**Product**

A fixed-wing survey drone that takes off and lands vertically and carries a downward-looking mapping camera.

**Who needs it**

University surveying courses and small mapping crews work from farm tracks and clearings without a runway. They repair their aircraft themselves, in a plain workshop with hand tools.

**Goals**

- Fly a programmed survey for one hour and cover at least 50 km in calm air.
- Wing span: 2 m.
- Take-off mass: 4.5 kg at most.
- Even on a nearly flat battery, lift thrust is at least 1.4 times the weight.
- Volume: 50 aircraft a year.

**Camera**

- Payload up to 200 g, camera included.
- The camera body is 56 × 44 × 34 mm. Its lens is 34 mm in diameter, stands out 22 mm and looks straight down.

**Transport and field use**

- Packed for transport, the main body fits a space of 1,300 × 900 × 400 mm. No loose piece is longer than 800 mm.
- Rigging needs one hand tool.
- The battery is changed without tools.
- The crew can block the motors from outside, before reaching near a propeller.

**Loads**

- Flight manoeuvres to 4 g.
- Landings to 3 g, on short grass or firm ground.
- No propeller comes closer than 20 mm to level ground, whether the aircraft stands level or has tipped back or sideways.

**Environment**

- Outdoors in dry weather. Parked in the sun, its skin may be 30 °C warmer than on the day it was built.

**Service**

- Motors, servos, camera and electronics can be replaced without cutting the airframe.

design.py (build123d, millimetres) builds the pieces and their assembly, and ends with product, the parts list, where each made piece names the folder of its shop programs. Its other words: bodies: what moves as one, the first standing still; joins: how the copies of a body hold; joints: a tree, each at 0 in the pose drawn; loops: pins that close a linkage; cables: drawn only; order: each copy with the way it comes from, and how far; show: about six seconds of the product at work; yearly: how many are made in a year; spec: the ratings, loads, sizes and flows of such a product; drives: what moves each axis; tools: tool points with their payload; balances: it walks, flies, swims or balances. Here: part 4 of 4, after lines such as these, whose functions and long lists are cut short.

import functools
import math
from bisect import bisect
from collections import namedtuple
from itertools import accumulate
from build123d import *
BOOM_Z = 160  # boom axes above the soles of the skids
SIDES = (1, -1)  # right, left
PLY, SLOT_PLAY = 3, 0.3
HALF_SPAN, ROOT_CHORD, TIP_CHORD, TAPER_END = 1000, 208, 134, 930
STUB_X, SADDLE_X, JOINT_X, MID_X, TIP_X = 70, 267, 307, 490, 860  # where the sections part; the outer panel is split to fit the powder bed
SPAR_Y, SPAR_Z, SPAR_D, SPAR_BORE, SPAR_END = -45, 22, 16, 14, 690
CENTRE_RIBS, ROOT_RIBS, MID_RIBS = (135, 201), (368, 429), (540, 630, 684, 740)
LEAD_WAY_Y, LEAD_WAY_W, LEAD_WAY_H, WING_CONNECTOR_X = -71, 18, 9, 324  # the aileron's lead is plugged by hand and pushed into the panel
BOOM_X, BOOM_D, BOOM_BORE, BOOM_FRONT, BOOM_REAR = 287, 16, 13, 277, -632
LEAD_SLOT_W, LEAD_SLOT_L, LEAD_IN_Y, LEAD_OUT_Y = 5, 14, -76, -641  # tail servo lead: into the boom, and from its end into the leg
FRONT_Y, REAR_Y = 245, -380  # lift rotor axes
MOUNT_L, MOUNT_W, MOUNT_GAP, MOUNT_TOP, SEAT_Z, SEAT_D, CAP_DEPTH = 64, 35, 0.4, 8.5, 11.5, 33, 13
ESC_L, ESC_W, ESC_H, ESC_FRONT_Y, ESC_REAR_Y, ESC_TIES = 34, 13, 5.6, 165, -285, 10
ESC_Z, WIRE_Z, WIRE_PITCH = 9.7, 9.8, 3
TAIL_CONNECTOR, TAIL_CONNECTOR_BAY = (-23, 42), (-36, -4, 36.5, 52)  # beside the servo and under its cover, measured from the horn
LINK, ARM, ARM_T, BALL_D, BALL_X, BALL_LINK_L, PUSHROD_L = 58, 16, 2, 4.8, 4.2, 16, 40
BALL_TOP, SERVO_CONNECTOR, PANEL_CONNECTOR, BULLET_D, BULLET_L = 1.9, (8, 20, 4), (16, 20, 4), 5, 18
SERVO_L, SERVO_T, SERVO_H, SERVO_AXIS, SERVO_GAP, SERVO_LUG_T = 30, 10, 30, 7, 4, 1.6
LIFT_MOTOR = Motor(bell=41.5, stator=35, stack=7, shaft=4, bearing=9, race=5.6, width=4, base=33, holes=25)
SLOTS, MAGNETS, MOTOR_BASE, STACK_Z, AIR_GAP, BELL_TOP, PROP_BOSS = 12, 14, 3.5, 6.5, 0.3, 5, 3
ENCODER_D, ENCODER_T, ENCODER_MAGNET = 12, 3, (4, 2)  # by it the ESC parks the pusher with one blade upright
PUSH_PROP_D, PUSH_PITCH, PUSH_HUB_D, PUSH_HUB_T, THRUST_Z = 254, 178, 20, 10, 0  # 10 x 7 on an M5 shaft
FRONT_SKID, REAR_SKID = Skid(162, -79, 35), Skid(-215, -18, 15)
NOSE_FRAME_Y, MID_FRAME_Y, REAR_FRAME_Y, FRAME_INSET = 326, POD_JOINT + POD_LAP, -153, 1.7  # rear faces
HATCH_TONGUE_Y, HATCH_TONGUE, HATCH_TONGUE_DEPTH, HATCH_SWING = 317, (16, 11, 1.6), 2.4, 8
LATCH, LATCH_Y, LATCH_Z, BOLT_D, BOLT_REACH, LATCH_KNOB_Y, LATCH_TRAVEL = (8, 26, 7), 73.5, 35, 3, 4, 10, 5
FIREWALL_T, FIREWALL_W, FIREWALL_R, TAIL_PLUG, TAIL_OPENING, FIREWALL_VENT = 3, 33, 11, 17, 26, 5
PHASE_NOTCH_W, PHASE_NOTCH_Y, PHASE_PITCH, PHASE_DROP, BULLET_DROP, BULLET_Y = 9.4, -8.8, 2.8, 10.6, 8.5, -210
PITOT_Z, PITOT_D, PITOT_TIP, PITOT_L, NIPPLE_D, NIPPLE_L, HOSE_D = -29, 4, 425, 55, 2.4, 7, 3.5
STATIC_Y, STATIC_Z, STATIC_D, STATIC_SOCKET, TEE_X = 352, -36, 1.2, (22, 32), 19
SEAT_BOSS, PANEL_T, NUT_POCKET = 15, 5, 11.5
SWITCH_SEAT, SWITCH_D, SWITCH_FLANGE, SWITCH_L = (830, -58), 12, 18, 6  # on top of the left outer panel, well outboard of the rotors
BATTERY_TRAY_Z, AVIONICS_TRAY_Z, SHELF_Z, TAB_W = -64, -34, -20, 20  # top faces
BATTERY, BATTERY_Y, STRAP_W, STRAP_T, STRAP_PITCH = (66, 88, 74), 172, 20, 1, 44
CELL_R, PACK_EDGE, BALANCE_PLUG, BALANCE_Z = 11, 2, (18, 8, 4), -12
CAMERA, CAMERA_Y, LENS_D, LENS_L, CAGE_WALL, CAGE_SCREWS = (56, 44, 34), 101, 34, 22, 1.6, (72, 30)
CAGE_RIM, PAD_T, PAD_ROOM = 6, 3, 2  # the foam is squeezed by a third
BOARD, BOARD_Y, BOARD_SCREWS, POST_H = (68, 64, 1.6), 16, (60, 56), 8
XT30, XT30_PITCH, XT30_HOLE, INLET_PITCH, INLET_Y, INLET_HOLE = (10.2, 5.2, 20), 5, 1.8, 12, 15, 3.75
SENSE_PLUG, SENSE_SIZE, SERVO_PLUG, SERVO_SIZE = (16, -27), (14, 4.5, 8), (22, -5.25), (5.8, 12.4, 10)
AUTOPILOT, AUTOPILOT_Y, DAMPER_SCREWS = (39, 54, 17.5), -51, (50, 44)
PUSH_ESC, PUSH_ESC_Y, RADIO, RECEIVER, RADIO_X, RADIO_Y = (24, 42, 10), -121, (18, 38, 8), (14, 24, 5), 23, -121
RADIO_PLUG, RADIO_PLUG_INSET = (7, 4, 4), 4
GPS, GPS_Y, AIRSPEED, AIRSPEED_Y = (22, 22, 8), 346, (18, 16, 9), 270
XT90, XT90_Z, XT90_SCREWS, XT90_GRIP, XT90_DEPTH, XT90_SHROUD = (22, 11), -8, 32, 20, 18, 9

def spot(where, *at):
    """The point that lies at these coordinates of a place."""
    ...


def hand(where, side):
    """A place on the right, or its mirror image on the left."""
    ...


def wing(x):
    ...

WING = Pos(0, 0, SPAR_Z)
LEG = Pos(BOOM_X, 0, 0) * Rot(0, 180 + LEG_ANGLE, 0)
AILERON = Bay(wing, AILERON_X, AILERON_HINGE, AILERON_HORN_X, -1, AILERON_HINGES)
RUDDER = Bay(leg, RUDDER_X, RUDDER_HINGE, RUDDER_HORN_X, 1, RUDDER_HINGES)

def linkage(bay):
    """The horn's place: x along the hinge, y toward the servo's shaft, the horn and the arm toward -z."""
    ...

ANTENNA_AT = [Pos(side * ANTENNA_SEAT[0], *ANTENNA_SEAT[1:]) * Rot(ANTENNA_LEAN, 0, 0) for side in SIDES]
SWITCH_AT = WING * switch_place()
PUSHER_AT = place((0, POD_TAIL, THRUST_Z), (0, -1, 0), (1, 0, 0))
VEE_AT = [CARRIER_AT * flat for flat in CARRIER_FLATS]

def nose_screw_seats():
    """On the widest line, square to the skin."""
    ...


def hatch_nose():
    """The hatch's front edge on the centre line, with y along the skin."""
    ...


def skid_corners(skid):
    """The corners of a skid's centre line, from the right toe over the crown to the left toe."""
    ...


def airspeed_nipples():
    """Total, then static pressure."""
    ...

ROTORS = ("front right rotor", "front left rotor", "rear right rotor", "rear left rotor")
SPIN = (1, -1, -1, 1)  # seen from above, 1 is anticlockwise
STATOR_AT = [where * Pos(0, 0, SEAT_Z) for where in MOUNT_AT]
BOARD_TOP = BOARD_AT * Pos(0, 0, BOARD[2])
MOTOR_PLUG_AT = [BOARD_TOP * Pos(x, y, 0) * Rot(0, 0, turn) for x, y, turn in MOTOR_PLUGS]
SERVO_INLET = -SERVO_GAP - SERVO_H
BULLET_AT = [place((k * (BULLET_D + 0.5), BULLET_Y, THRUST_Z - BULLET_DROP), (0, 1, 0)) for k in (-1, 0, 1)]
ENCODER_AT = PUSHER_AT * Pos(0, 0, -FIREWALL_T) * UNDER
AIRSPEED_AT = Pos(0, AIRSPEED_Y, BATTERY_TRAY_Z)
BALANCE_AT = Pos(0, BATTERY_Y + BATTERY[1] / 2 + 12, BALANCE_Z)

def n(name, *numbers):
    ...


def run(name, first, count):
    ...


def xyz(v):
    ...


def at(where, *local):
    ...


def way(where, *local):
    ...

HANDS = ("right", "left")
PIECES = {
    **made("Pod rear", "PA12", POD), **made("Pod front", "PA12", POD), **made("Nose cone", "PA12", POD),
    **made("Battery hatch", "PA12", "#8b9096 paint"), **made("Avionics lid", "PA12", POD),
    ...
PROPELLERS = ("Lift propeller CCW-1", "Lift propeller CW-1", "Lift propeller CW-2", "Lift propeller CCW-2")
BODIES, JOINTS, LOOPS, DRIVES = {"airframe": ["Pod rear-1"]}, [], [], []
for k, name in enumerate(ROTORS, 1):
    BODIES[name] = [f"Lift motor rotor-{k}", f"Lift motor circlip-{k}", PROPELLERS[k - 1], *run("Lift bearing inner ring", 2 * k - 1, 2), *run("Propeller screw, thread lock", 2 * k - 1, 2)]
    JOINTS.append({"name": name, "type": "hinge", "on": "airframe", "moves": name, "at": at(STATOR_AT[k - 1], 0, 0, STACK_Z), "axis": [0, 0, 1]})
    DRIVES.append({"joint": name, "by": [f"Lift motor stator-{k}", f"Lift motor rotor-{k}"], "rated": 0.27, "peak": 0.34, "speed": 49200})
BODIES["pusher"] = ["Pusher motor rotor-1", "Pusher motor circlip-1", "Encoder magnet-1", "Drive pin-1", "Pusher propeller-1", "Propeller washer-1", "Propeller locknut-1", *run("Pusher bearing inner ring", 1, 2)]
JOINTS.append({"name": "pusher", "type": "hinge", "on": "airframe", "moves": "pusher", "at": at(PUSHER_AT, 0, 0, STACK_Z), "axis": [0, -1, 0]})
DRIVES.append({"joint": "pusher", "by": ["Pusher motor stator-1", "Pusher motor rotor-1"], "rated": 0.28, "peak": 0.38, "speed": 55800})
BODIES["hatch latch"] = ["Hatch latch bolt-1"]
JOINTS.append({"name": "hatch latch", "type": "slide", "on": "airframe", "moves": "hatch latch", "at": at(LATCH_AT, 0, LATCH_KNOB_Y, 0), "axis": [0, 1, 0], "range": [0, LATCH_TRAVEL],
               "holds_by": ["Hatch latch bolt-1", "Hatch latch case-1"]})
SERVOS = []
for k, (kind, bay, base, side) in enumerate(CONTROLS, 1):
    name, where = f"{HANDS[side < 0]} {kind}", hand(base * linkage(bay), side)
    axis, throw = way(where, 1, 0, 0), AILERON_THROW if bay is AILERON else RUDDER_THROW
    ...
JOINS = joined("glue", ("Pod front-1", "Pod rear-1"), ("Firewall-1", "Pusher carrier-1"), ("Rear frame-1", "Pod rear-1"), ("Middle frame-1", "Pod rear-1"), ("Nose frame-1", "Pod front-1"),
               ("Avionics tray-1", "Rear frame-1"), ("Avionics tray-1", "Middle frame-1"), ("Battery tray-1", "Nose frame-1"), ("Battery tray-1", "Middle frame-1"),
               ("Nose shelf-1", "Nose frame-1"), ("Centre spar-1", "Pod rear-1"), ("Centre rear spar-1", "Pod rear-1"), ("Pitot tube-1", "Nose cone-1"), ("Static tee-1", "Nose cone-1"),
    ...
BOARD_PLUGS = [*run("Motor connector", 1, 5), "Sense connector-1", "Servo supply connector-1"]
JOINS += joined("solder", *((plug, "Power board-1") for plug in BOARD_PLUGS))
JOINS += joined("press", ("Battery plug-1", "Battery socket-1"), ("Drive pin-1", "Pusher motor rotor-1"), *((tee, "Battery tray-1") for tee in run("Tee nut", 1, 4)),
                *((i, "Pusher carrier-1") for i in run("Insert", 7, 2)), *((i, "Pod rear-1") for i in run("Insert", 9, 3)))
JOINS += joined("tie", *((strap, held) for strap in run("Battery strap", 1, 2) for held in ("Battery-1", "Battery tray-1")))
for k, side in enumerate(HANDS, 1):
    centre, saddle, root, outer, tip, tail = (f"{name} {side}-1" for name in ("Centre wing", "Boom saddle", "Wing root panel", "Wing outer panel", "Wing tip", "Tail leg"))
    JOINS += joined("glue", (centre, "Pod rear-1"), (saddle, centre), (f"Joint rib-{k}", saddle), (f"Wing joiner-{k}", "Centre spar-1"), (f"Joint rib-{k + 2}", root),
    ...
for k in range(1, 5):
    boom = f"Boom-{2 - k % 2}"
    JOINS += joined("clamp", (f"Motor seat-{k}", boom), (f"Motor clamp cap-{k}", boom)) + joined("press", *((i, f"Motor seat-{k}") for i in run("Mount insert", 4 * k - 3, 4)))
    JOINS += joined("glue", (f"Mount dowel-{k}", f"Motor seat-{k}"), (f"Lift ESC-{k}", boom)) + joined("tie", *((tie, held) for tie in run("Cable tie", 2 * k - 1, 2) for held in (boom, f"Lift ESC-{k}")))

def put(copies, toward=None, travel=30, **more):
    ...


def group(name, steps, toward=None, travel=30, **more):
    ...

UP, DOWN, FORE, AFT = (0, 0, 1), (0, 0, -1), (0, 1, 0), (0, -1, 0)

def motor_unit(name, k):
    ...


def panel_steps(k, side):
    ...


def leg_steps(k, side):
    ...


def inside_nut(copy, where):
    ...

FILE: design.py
ORDER = [
    put("Pod rear-1"), put(run("Insert", 9, 3), UP), put("Rear frame-1", path=[[0, 140, 0], [0, 0, -8], [0, 120, 0]]),
    put("Control antenna-1", way(ANTENNA_AT[0], 0, 0, 1)), inside_nut("Antenna nut-1", ANTENNA_AT[0]),
    put("Telemetry antenna-1", way(ANTENNA_AT[1], 0, 0, 1)), inside_nut("Antenna nut-2", ANTENNA_AT[1]),
    # The battery socket's two leads are soldered to the power board on the bench, and tray, frame and board go into the pod as one
    *group("avionics", [put("Avionics tray-1"), put("Keel-1", DOWN), put(run("Board standoff", 1, 4) + run("Autopilot damper", 1, 4), UP), put(run("Post screw, thread lock", 1, 8), DOWN),
                        *group("power board", [put("Power board-1"), put(BOARD_PLUGS, UP)], UP), put("Autopilot plate-1", UP), put(run("Post screw, thread lock", 9, 8), UP),
                        *group("middle frame", [put("Middle frame-1"), put("Battery socket-1", AFT), put(n("Socket screw", 1, 2), FORE), put(n("Locknut", 7, 8), AFT)], FORE),
                        put("Autopilot-1", UP), put(["Pusher ESC-1", "Telemetry radio-1", "Control receiver-1", *run("Cable guard", 1, 2)], UP)], FORE, 240),
    *group("pusher drive", [put("Pusher carrier-1"), *(put(f"Insert-{k}", way(land, 0, 0, 1)) for k, land in enumerate(VEE_AT, 7)), put("Firewall-1", AFT),
                            put(motor_unit("Pusher", 1), AFT), put("Drive pin-1", AFT), put(run("Firewall screw, thread lock", 1, 4), FORE),
                            put("Encoder magnet-1", FORE), put("Pusher encoder-1", FORE), put(run("Bullet connector", 1, 3), FORE)], AFT, 60),
    # The carrier is pushed home, and its two screws are tightened in turn
    *(put(f"Carrier screw, nylon patch-{k}", way(land, 0, 0, 1)) for k, land in enumerate(VEE_AT, 1)),
    *group("battery bay", [put("Pod front-1"), put("Camera window-1", DOWN),
                           *group("battery tray", [put("Battery tray-1"), put(run("Tee nut", 1, 4) + run("Battery bearer", 1, 2), DOWN), put("Nose frame-1", FORE), put("Nose shelf-1", FORE)],
                                  AFT, 320)], FORE, 40),
    put("Satellite receiver-1", FORE, 40), put("Airspeed sensor-1", UP, 120), put("Mapping camera-1", UP, 140),
    *group("camera cage", [put("Camera cage-1"), put("Camera pad-1", DOWN, 40)], UP, 120), put(run("Cage screw, nylon patch", 1, 4), UP, 120),
    # The hoses are fitted in the open cone, led back through the nose frame, and pushed onto the sensor through the hatch
    *group("nose", [put("Nose cone-1"), put("Pitot tube-1", FORE, 40), put("Static tee-1", path=[[-NIPPLE_L, 0, 0], [0, -40, 0]])], FORE, 40),
    *(put(f"Nose screw-{k}", way(seat, 0, 0, 1)) for k, seat in enumerate(nose_screw_seats(), 1)),
    put(["Front skid-1", "Rear skid-1"], DOWN),
    put("Centre spar-1", (1, 0, 0), 400), put("Centre rear spar-1", (1, 0, 0), 400)]
for k, side in enumerate(SIDES, 1):
    name, span = HANDS[side < 0], (side, 0, 0)
    ORDER += [put(f"Centre wing {name}-1", span, 250), put(f"Boom saddle {name}-1", span, 50), put(f"Insert-{k}", UP), put(f"Insert-{k + 2}", span),
              put([f"Spar bush-{k}", f"Pin bush-{k}"], span), put(f"Joint rib-{k}", span), put(f"Wing joiner-{k}", span, 100),
              put(f"Boom-{k}", FORE, 640), put(f"Lock screw, thread lock-{k}", span), put(f"Boom end cap-{k}", FORE)]
# A draw string takes each tail lead from the boom's end up beside its servo, where it is plugged under the cover
ORDER += group("tail", [put("Tail top-1"), *leg_steps(1, 1), *leg_steps(2, -1)], AFT, 100)
for k, side in enumerate(SIDES):
    ORDER += [put(f"Lock screw, thread lock-{k + 3}", (side, 0, 0))]
    ORDER += [put(n(name, first + k, first + 2 + k, first + 4 + k), (out * side, 0, 0))
              for name, first, out in (("Clamp washer", 1, 1), ("Clamp screw", 1, 1), ("Clamp washer", 7, -1), ("Locknut", 1, -1))]
for k in range(1, 5):
    ORDER += group(f"lift drive {k}", [put(f"Motor seat-{k}"), put([*run("Mount insert", 4 * k - 3, 4), f"Mount dowel-{k}"], DOWN), put(motor_unit("Lift", k), UP),
                                       put(run("Motor screw, thread lock", 4 * k - 3, 4), DOWN)], UP)
ORDER += [put(run("Motor clamp cap", 1, 4), DOWN), put(run("Mount screw, thread lock", 1, 16), DOWN), put(run("Lift ESC", 1, 4), UP),
          put(run("Cable tie", 1, 8), in_place="tied"), put(run("Lead wrap", 1, 6), in_place="wound")]
for k, side in enumerate(SIDES, 1):
    ORDER += [*group(f"{HANDS[side < 0]} wing panel", panel_steps(k, side), (side, 0, 0), 100), put(f"Panel screw, nylon patch-{k}", UP)]
ORDER += [put("Avionics lid-1", UP), put(run("Lid screw, nylon patch", 1, 3), UP),
          put(list(PROPELLERS), UP), put(run("Propeller screw, thread lock", 1, 8), UP), put("Pusher propeller-1", AFT), put("Propeller washer-1", AFT), put("Propeller locknut-1", AFT),
          put("Battery stop-1", UP, 120), put(["Battery-1", "Balance plug-1"], UP, 120), put(run("Battery strap", 1, 2), in_place="threaded"), put("Battery plug-1", path=[[0, 12, 0], [0, 0, 70]]),
          *group("hatch", [put("Battery hatch-1"), put(["Hatch latch case-1", "Hatch latch bolt-1"], path=[[0, BOLT_REACH + 1, 0], [0, 0, -40]])],
                 turn={"at": at(hatch_nose(), 0, -0.5, -1), "axis": [-1, 0, 0], "angle": HATCH_SWING}, path=[[0, -9, 4], [0, 0, 60]], aside={"Hatch latch bolt-1": [0, LATCH_TRAVEL, 0]})]

# Supply rails
#   Battery, 21.6 V (25.2 V full), 90 A: pack, XT90-S plug, 12 AWG pair, shunt on the power board. The plug lies in the open under the latched hatch,
#     and pulling it stops every drive. A seven-core balance lead leaves the pack for its charger.
#   Motor rail, 21.6 V, 90 A: XT30 and a 16 AWG pair to each of four 35 A lift ESCs and to the 40 A pusher ESC, 18 A peak each;
#     three 16 AWG phases from each ESC to its motor. The motors have no brake: the ESCs brake them.
#   Servo rail, 5 V 5 A: 3 A fuse and step-down converter on the power board, 20 AWG pair to the autopilot's servo rail.
#   Avionics rail, 5 V 2 A: 2 A fuse and regulator module, six-core lead to the autopilot with the current and voltage signals.
# From the autopilot: a signal pair to each ESC; a three-core lead to each servo (ailerons by a connector at the panel's root, ruddervators
#   inside the booms), with a connector near the servo; one lead each, with its 5 V, to satellite receiver, airspeed sensor, camera,
#   both radios and the arming switch, which inhibits all motor outputs and whose lead shares the left aileron's connector. A coaxial lead runs from each radio to its antenna.
# The pusher's encoder plugs into its ESC, which feeds it with 5 V. Before the descent the ESC parks the propeller with one blade upright,
#   out of the grass; the skids keep the whole disc off the ground, parked or not.
# The pusher's phases part at bullet connectors, the lift motors' at the sockets of their ESCs.
# One hose takes total pressure from the pitot tube to the airspeed sensor, the other static pressure from the tee between the two ports.
MAIN_D, POWER_D, PHASE_D, BALANCE_D, DATA_D, SIGNAL_D, CORE_D, COAX_D, SLEEVING_D = 3.8, 2.4, 2.6, 3.2, 2, 1.6, 1.2, 1.2, 4.2
RED, DARK, ORANGE, WHITE = "red rubber", "black rubber", "#d07020 rubber", "#d8d8d4 rubber"
CHANNEL_Z, CHANNEL_FRONT, CHANNEL_REAR, DROP_X = 21.5, -59.5, -84.5, BOOM_X - 13.5
RAIL_X, RAIL_Y = 13, (-65, -68, -72, -75.5)  # front ESC, aileron, tail, rear ESC
AUTOPILOT_TOP = AVIONICS_TRAY_Z + POST_H + PLY + AUTOPILOT[2]


def lead(d, finish, points, side=1):
    """A cable along these corners, each rounded to 3.4 diameters."""
    p = [Vector(side * x, y, z + BOOM_Z) for x, y, z in points]
    marks = [(p[0], (p[1] - p[0]).normalized())]
    for a, b, c in zip(p, p[1:], p[2:]):
        u, v = (b - a).normalized(), (c - b).normalized()
        reach = max(3.4 * d * math.tan(math.radians(u.get_angle(v)) / 2), 2)
        marks += [(b - u * reach, u), (b + v * reach, v)]
    marks.append((p[-1], marks[-1][1]))
    marks = [m for m, after in zip(marks, marks[1:]) if (after[0] - m[0]).dot(m[1]) > 0.3] + marks[-1:]
    return {"d": d, "finish": finish, "through": [["airframe", [round(c, 2) for c in q], xyz(u)] for q, u in marks]}


def three_cores(points, side, across=None):
    """Three cores side by side; across gives the way from core to core at each corner."""
    steps = [Vector(v).normalized() * (CORE_D + 0.05) for v in across or len(points) * [FORE]]
    return [lead(CORE_D, finish, [Vector(p) + step * k for p, step in zip(points, steps)], side) for k, finish in ((-1, DARK), (0, RED), (1, ORANGE))]


def along_boom(k, y, fore):
    """The k-th of three leads, from the wing's channel down beside the saddle and up onto the boom to an ESC."""
    z, turn, x = 3.5 - WIRE_PITCH * k, math.radians(35 + 15 * k), BOOM_X + WIRE_PITCH * (1 - k)
    clear, end = (2, ESC_FRONT_Y - ESC_L / 2) if fore > 0 else (-wing(DROP_X).chord - 4, ESC_REAR_Y + ESC_L / 2)
    return [(DROP_X, y, CHANNEL_Z), (DROP_X, y, z), (DROP_X, clear, z), (BOOM_X - 11.5 * math.sin(turn), clear + 18 * fore, 11.5 * math.cos(turn)),
            (x, clear + 36 * fore, WIRE_Z), (x, end, WIRE_Z)]


def wing_leads(side):
    leads, rail_z = [], AUTOPILOT_TOP - 3
    for fore, plug, y0, esc_y, motor_y, rail_y, wall_x in ((1, MOTOR_PLUG_AT[0], CHANNEL_FRONT, ESC_FRONT_Y, FRONT_Y, RAIL_Y[0], 55), (-1, MOTOR_PLUG_AT[2], CHANNEL_REAR, ESC_REAR_Y, REAR_Y, RAIL_Y[3], 46)):
        for k, finish in enumerate((RED, DARK)):
            pin, x, y = spot(plug, (k - 0.5) * XT30_PITCH, 0, XT30[2]), wall_x - fore * WIRE_PITCH * k, y0 - fore * WIRE_PITCH * k
            leads.append(lead(POWER_D, finish, [pin, (pin.X, pin.Y, 4.5), (x, pin.Y, 4.5), (x, y, 4.5), (x, y, CHANNEL_Z), *along_boom(k, y, fore)], side))
        leads.append(lead(SIGNAL_D, WHITE, [(RAIL_X, rail_y, rail_z), (RAIL_X, rail_y, CHANNEL_Z), *along_boom(2, y0 - 2 * fore * WIRE_PITCH, fore)], side))
        start, end = esc_y + fore * ESC_L / 2, motor_y - fore * (LIFT_MOTOR.base / 2 - 0.2)
        for x in (BOOM_X - WIRE_PITCH, BOOM_X, BOOM_X + WIRE_PITCH):
            leads.append(lead(PHASE_D, DARK, [(x, start, ESC_Z), (x, start + 8 * fore, ESC_Z), (x, start + 22 * fore, SEAT_Z + 1.8), (x, end, SEAT_Z + 1.8)], side))
    half, (fold_in, fold_out), lane = SERVO_CONNECTOR[1] / 2, (ROOT_RIBS[0] + 12, ROOT_RIBS[1] - 9), 10
    socket, plug = (spot(WING, WING_CONNECTOR_X + i * half, LEAD_WAY_Y, 0) for i in (-1, 1))
    leads += three_cores([(RAIL_X, RAIL_Y[1], rail_z), (RAIL_X, RAIL_Y[1], CHANNEL_Z), (SADDLE_X, RAIL_Y[1], CHANNEL_Z + 3), socket - Vector(12, 0, 0), socket], side)
    inlet = WING * linkage(AILERON) * Pos(SERVO_INLET, LINK + 1, 0)
    slack = [spot(WING, x, LEAD_WAY_Y + k * lane, 0) for x, k in ((plug.X + 8, 0), (ROOT_RIBS[0] - 6, 1), (fold_out, 1), (fold_out, 0), (fold_in, 0), (fold_in, -1), (ROOT_RIBS[1] + 8, -1), (MID_X - 10, 0))]
    leads += three_cores([plug, *slack, spot(WING, MID_X + 10, LEAD_WAY_Y, 0), spot(inlet, -32, 0, 0), spot(inlet)], side, 12 * [UP])
    if side < 0:  # the arming switch's lead shares the aileron's plug; a string draws it behind the servo, over the rear spar
        seat, aside, over = hand(SWITCH_AT, -1), Vector(0, -5, 0), Vector(0, 0, 3.2)
        leads.append(lead(CORE_D, WHITE, [(7, AUTOPILOT_Y - 20, AUTOPILOT_TOP), (7, AUTOPILOT_Y - 20, CHANNEL_Z + 3.5), (SADDLE_X, LEAD_WAY_Y - 5, CHANNEL_Z + 3.5),
                                          socket + aside - Vector(12, 0, 0), socket + aside], side))
        past_servo = [spot(WING, *p) for p in ((MID_X + 10, LEAD_WAY_Y, 3.2), (534, -79, 3), (553, -91.5, 3), (612, -91.5, 3), (636, -74, -0.5), (800, -74, -0.5))]
        leads.append(lead(CORE_D, WHITE, [plug + aside, slack[0] + aside, *(p + over for p in slack[1:]), *past_servo,
                                          spot(seat, 0, 0, -SWITCH_L - 6), spot(seat, 0, 0, -SWITCH_L)], side))
    bay, (x, y) = LEG * linkage(RUDDER), TAIL_CONNECTOR
    leads += three_cores([(RAIL_X, RAIL_Y[2], rail_z), (RAIL_X, RAIL_Y[2], CHANNEL_Z), (BOOM_X, RAIL_Y[2], CHANNEL_Z), (BOOM_X, RAIL_Y[2], 0),
                          (BOOM_X, LEAD_OUT_Y, 0), spot(bay, x - half, y, 0)], side, 3 * [FORE] + 3 * [(1, 0, 1)])
    leads += three_cores([spot(bay, x + half, y, 0), spot(bay, x + half + 5, y, 0), spot(bay, x + half + 5, LINK - SERVO_AXIS, 0)], side, 3 * [(1, 0, 1)])
    leads.append(lead(SLEEVING_D, DARK, [(BOOM_X, RAIL_Y[2], z) for z in (13, 5)], side))  # sleeving against the carbon edge
    return leads

def pod_leads():
    leads, top, face_x = [], AUTOPILOT_TOP, AUTOPILOT[0] / 2
    esc_front, esc_rear, esc_z, back = PUSH_ESC_Y + PUSH_ESC[1] / 2, PUSH_ESC_Y - PUSH_ESC[1] / 2, AVIONICS_TRAY_Z + 7.5, AUTOPILOT_Y - AUTOPILOT[1] / 2
    for i, finish in zip(SIDES, (RED, DARK)):
        x, pack_y, pad = i * INLET_PITCH / 2, BATTERY_Y - BATTERY[1] / 2 + 8, spot(BOARD_TOP, i * INLET_PITCH / 2, INLET_Y, 0)
        pack_z, plug_y = BATTERY_TRAY_Z + BATTERY[2], MID_FRAME_Y + XT90_SHROUD + XT90_GRIP
        leads.append(lead(MAIN_D, finish, [(x, pack_y, pack_z), (x, pack_y, pack_z + 16), (x, plug_y + 14, pack_z + 16), (x, plug_y + 14, XT90_Z), (x, plug_y, XT90_Z)]))
        leads.append(lead(MAIN_D, finish, [(x, MID_FRAME_Y - XT90_DEPTH, XT90_Z), (x, pad.Y, XT90_Z), pad]))
        pin = spot(MOTOR_PLUG_AT[4], -i * XT30_PITCH / 2, 0, XT30[2])
        leads.append(lead(POWER_D, finish, [pin, (pin.X, pin.Y, 4.5), (pin.X, esc_front + 10, 4.5), (pin.X, esc_front + 10, esc_z), (pin.X, esc_front, esc_z)]))
        pin, rail_y = spot(BOARD_TOP, SERVO_PLUG[0], SERVO_PLUG[1] + i * 2.5, SERVO_SIZE[2]), AUTOPILOT_Y - 8
        leads.append(lead(SIGNAL_D, finish, [pin, (pin.X + i, pin.Y, 1), (RAIL_X + i, rail_y, 1), (RAIL_X + i, rail_y, top)]))
    pin = spot(BOARD_TOP, *SENSE_PLUG, SENSE_SIZE[2])
    leads.append(lead(POWER_D, WHITE, [pin, (pin.X, pin.Y, 3.5), (7, AUTOPILOT_Y + 20, 3.5), (7, AUTOPILOT_Y + 20, top)]))
    leads.append(lead(SIGNAL_D, WHITE, [(7, back, top - 7), (7, esc_front + 10, top - 7), (7, esc_front + 10, esc_z), (7, esc_front, esc_z)]))
    leads.append(lead(BALANCE_D, WHITE, [(0, BATTERY_Y + BATTERY[1] / 2, BALANCE_Z), spot(BALANCE_AT)]))
    for k, bullet in enumerate(BULLET_AT, -1):
        leads.append(lead(PHASE_D, DARK, [(4 * k, esc_rear, esc_z), (4 * k, REAR_FRAME_Y - 8, esc_z), spot(bullet, 0, 0, BULLET_L + 6), spot(bullet, 0, 0, BULLET_L)]))
        leads.append(lead(PHASE_D, DARK, [spot(bullet), spot(bullet, 0, 0, -3), *(spot(PUSHER_AT, k * PHASE_PITCH, -PHASE_DROP, z) for z in (-FIREWALL_T - 8, STACK_Z - 2))]))
    leads.append(lead(DATA_D, WHITE, [spot(ENCODER_AT, 0, 0, ENCODER_T), (0, esc_rear + 8, THRUST_Z), (0, esc_rear + 8, AVIONICS_TRAY_Z + PUSH_ESC[2])]))
    aft = [(38, 10, -14), (30, -8, -12), (30, AUTOPILOT_Y + 12, -12), (face_x, AUTOPILOT_Y + 12, -12)]  # along the side walls
    leads.append(lead(DATA_D, WHITE, [(5, GPS_Y - GPS[1] / 2, SHELF_Z + 6.5), (5, NOSE_FRAME_Y - 8, SHELF_Z + 6.5), (38, 292, -17), *aft]))
    y, z = AIRSPEED_Y - AIRSPEED[1] / 2, BATTERY_TRAY_Z + AIRSPEED[2] / 2
    leads.append(lead(DATA_D, WHITE, [(5, y, z), (5, y - 8, z), (38, y - 32, -17), *aft], -1))
    leads.append(lead(DATA_D, DARK, [(CAMERA[0] / 2, CAMERA_Y, -42), (42, CAMERA_Y, -42), (42, MID_FRAME_Y + 12, -20), (41, 10, -18), (32, -6, -16), (32, AUTOPILOT_Y, -16), (face_x, AUTOPILOT_Y, -16)]))
    for side, unit in ((1, RECEIVER), (-1, RADIO)):
        z, y, stud = AVIONICS_TRAY_Z + unit[2] + RADIO_PLUG[2], unit[1] / 2 - RADIO_PLUG_INSET, spot(ANTENNA_AT[0], 0, 0, -PANEL_T - 4)
        leads += three_cores([(RADIO_X, RADIO_Y + y, z), (RADIO_X, RADIO_Y + y, top - 7), (14, back - 10, top - 7), (14, back, top - 7)], side, 4 * [(1, 0, 0)])
        leads.append(lead(COAX_D, "#b08850 rubber", [(RADIO_X, RADIO_Y - y, z), (RADIO_X, RADIO_Y - y, 10.5), (RADIO_X, SPAR_Y, 10.5), spot(ANTENNA_AT[0], 0, 0, -30), stud], side))
    for nipple, start in zip(airspeed_nipples(), (Vector(0, PITOT_TIP - PITOT_L, PITOT_Z), Vector(TEE_X, STATIC_Y - NIPPLE_L, STATIC_Z))):
        end = spot(AIRSPEED_AT, *nipple)
        leads.append(lead(HOSE_D, "clear", [start, start - Vector(0, 5, 0), (start.X / 2, NOSE_FRAME_Y - 8, start.Z), end + Vector(0, 7, 0), end]))
    return leads + [lead(HOSE_D, "clear", [(x, STATIC_Y, STATIC_Z) for x in (TEE_X - NIPPLE_L, -STATIC_SOCKET[1])])]


CABLES = [*wing_leads(1), *wing_leads(-1), *pod_leads()]


def spin(turns, pusher_turns=0):
    return {**{name: 360 * turns * hand_of for name, hand_of in zip(ROTORS, SPIN)}, "pusher": 360 * pusher_turns}


product = {
    "name": "Fixed-wing VTOL survey drone", "yearly": 50, "balances": True,
    "pieces": PIECES, "bodies": BODIES, "joins": JOINS, "joints": JOINTS, "loops": LOOPS, "drives": DRIVES, "order": ORDER, "cables": CABLES,
    "tools": [{"on": "Camera cage-1", "at": at(Pos(0, CAMERA_Y, BATTERY_TRAY_Z + CAMERA[2] + PAD_ROOM)), "payload_kg": 0.2}],
    "show": [{"move": spin(4), "seconds": 1.3, "steady": True},
             {"move": spin(8, 4), "seconds": 1.2, "steady": True},
             {"move": {**spin(8, 8), **dict(zip(SERVOS, (20, -20, 22, 22)))}, "seconds": 1, "steady": True},
             {"move": {**spin(8, 12), **dict(zip(SERVOS, (-20, 20, -22, -22)))}, "seconds": 1, "steady": True},
             {"move": {**spin(10, 14), **dict.fromkeys(SERVOS, 0)}, "seconds": 0.7, "steady": True},
             {"move": spin(13, 14), "seconds": 1, "steady": True}],
    "spec": {"size": [2 * HALF_SPAN, None, None], "grams": 3500, "volts": 21.6, "watts": 150, "run_hours": 1, "use": "outdoor",
             # Full thrust of a lift rotor and of the pusher, an outer panel's lift at 4 g, and one foot's share of a landing at 3 g
             "loads": [{"on": "Motor seat-1", "newtons": 21, "way": list(UP), "at": at(STATOR_AT[0])},
                       {"on": "Firewall-1", "newtons": 20, "way": list(FORE), "at": at(PUSHER_AT)},
                       {"on": "Outer spar-1", "newtons": 48, "way": list(UP), "at": at(WING, MID_RIBS[1], SPAR_Y, 0)},
                       *({"on": copy, "newtons": newtons, "way": list(UP), "at": at(Pos(skid_corners(skid)[1]))}
                         for copy, skid, newtons in (("Front skid-1", FRONT_SKID, 27), ("Rear skid-1", REAR_SKID, 32)))]},
}
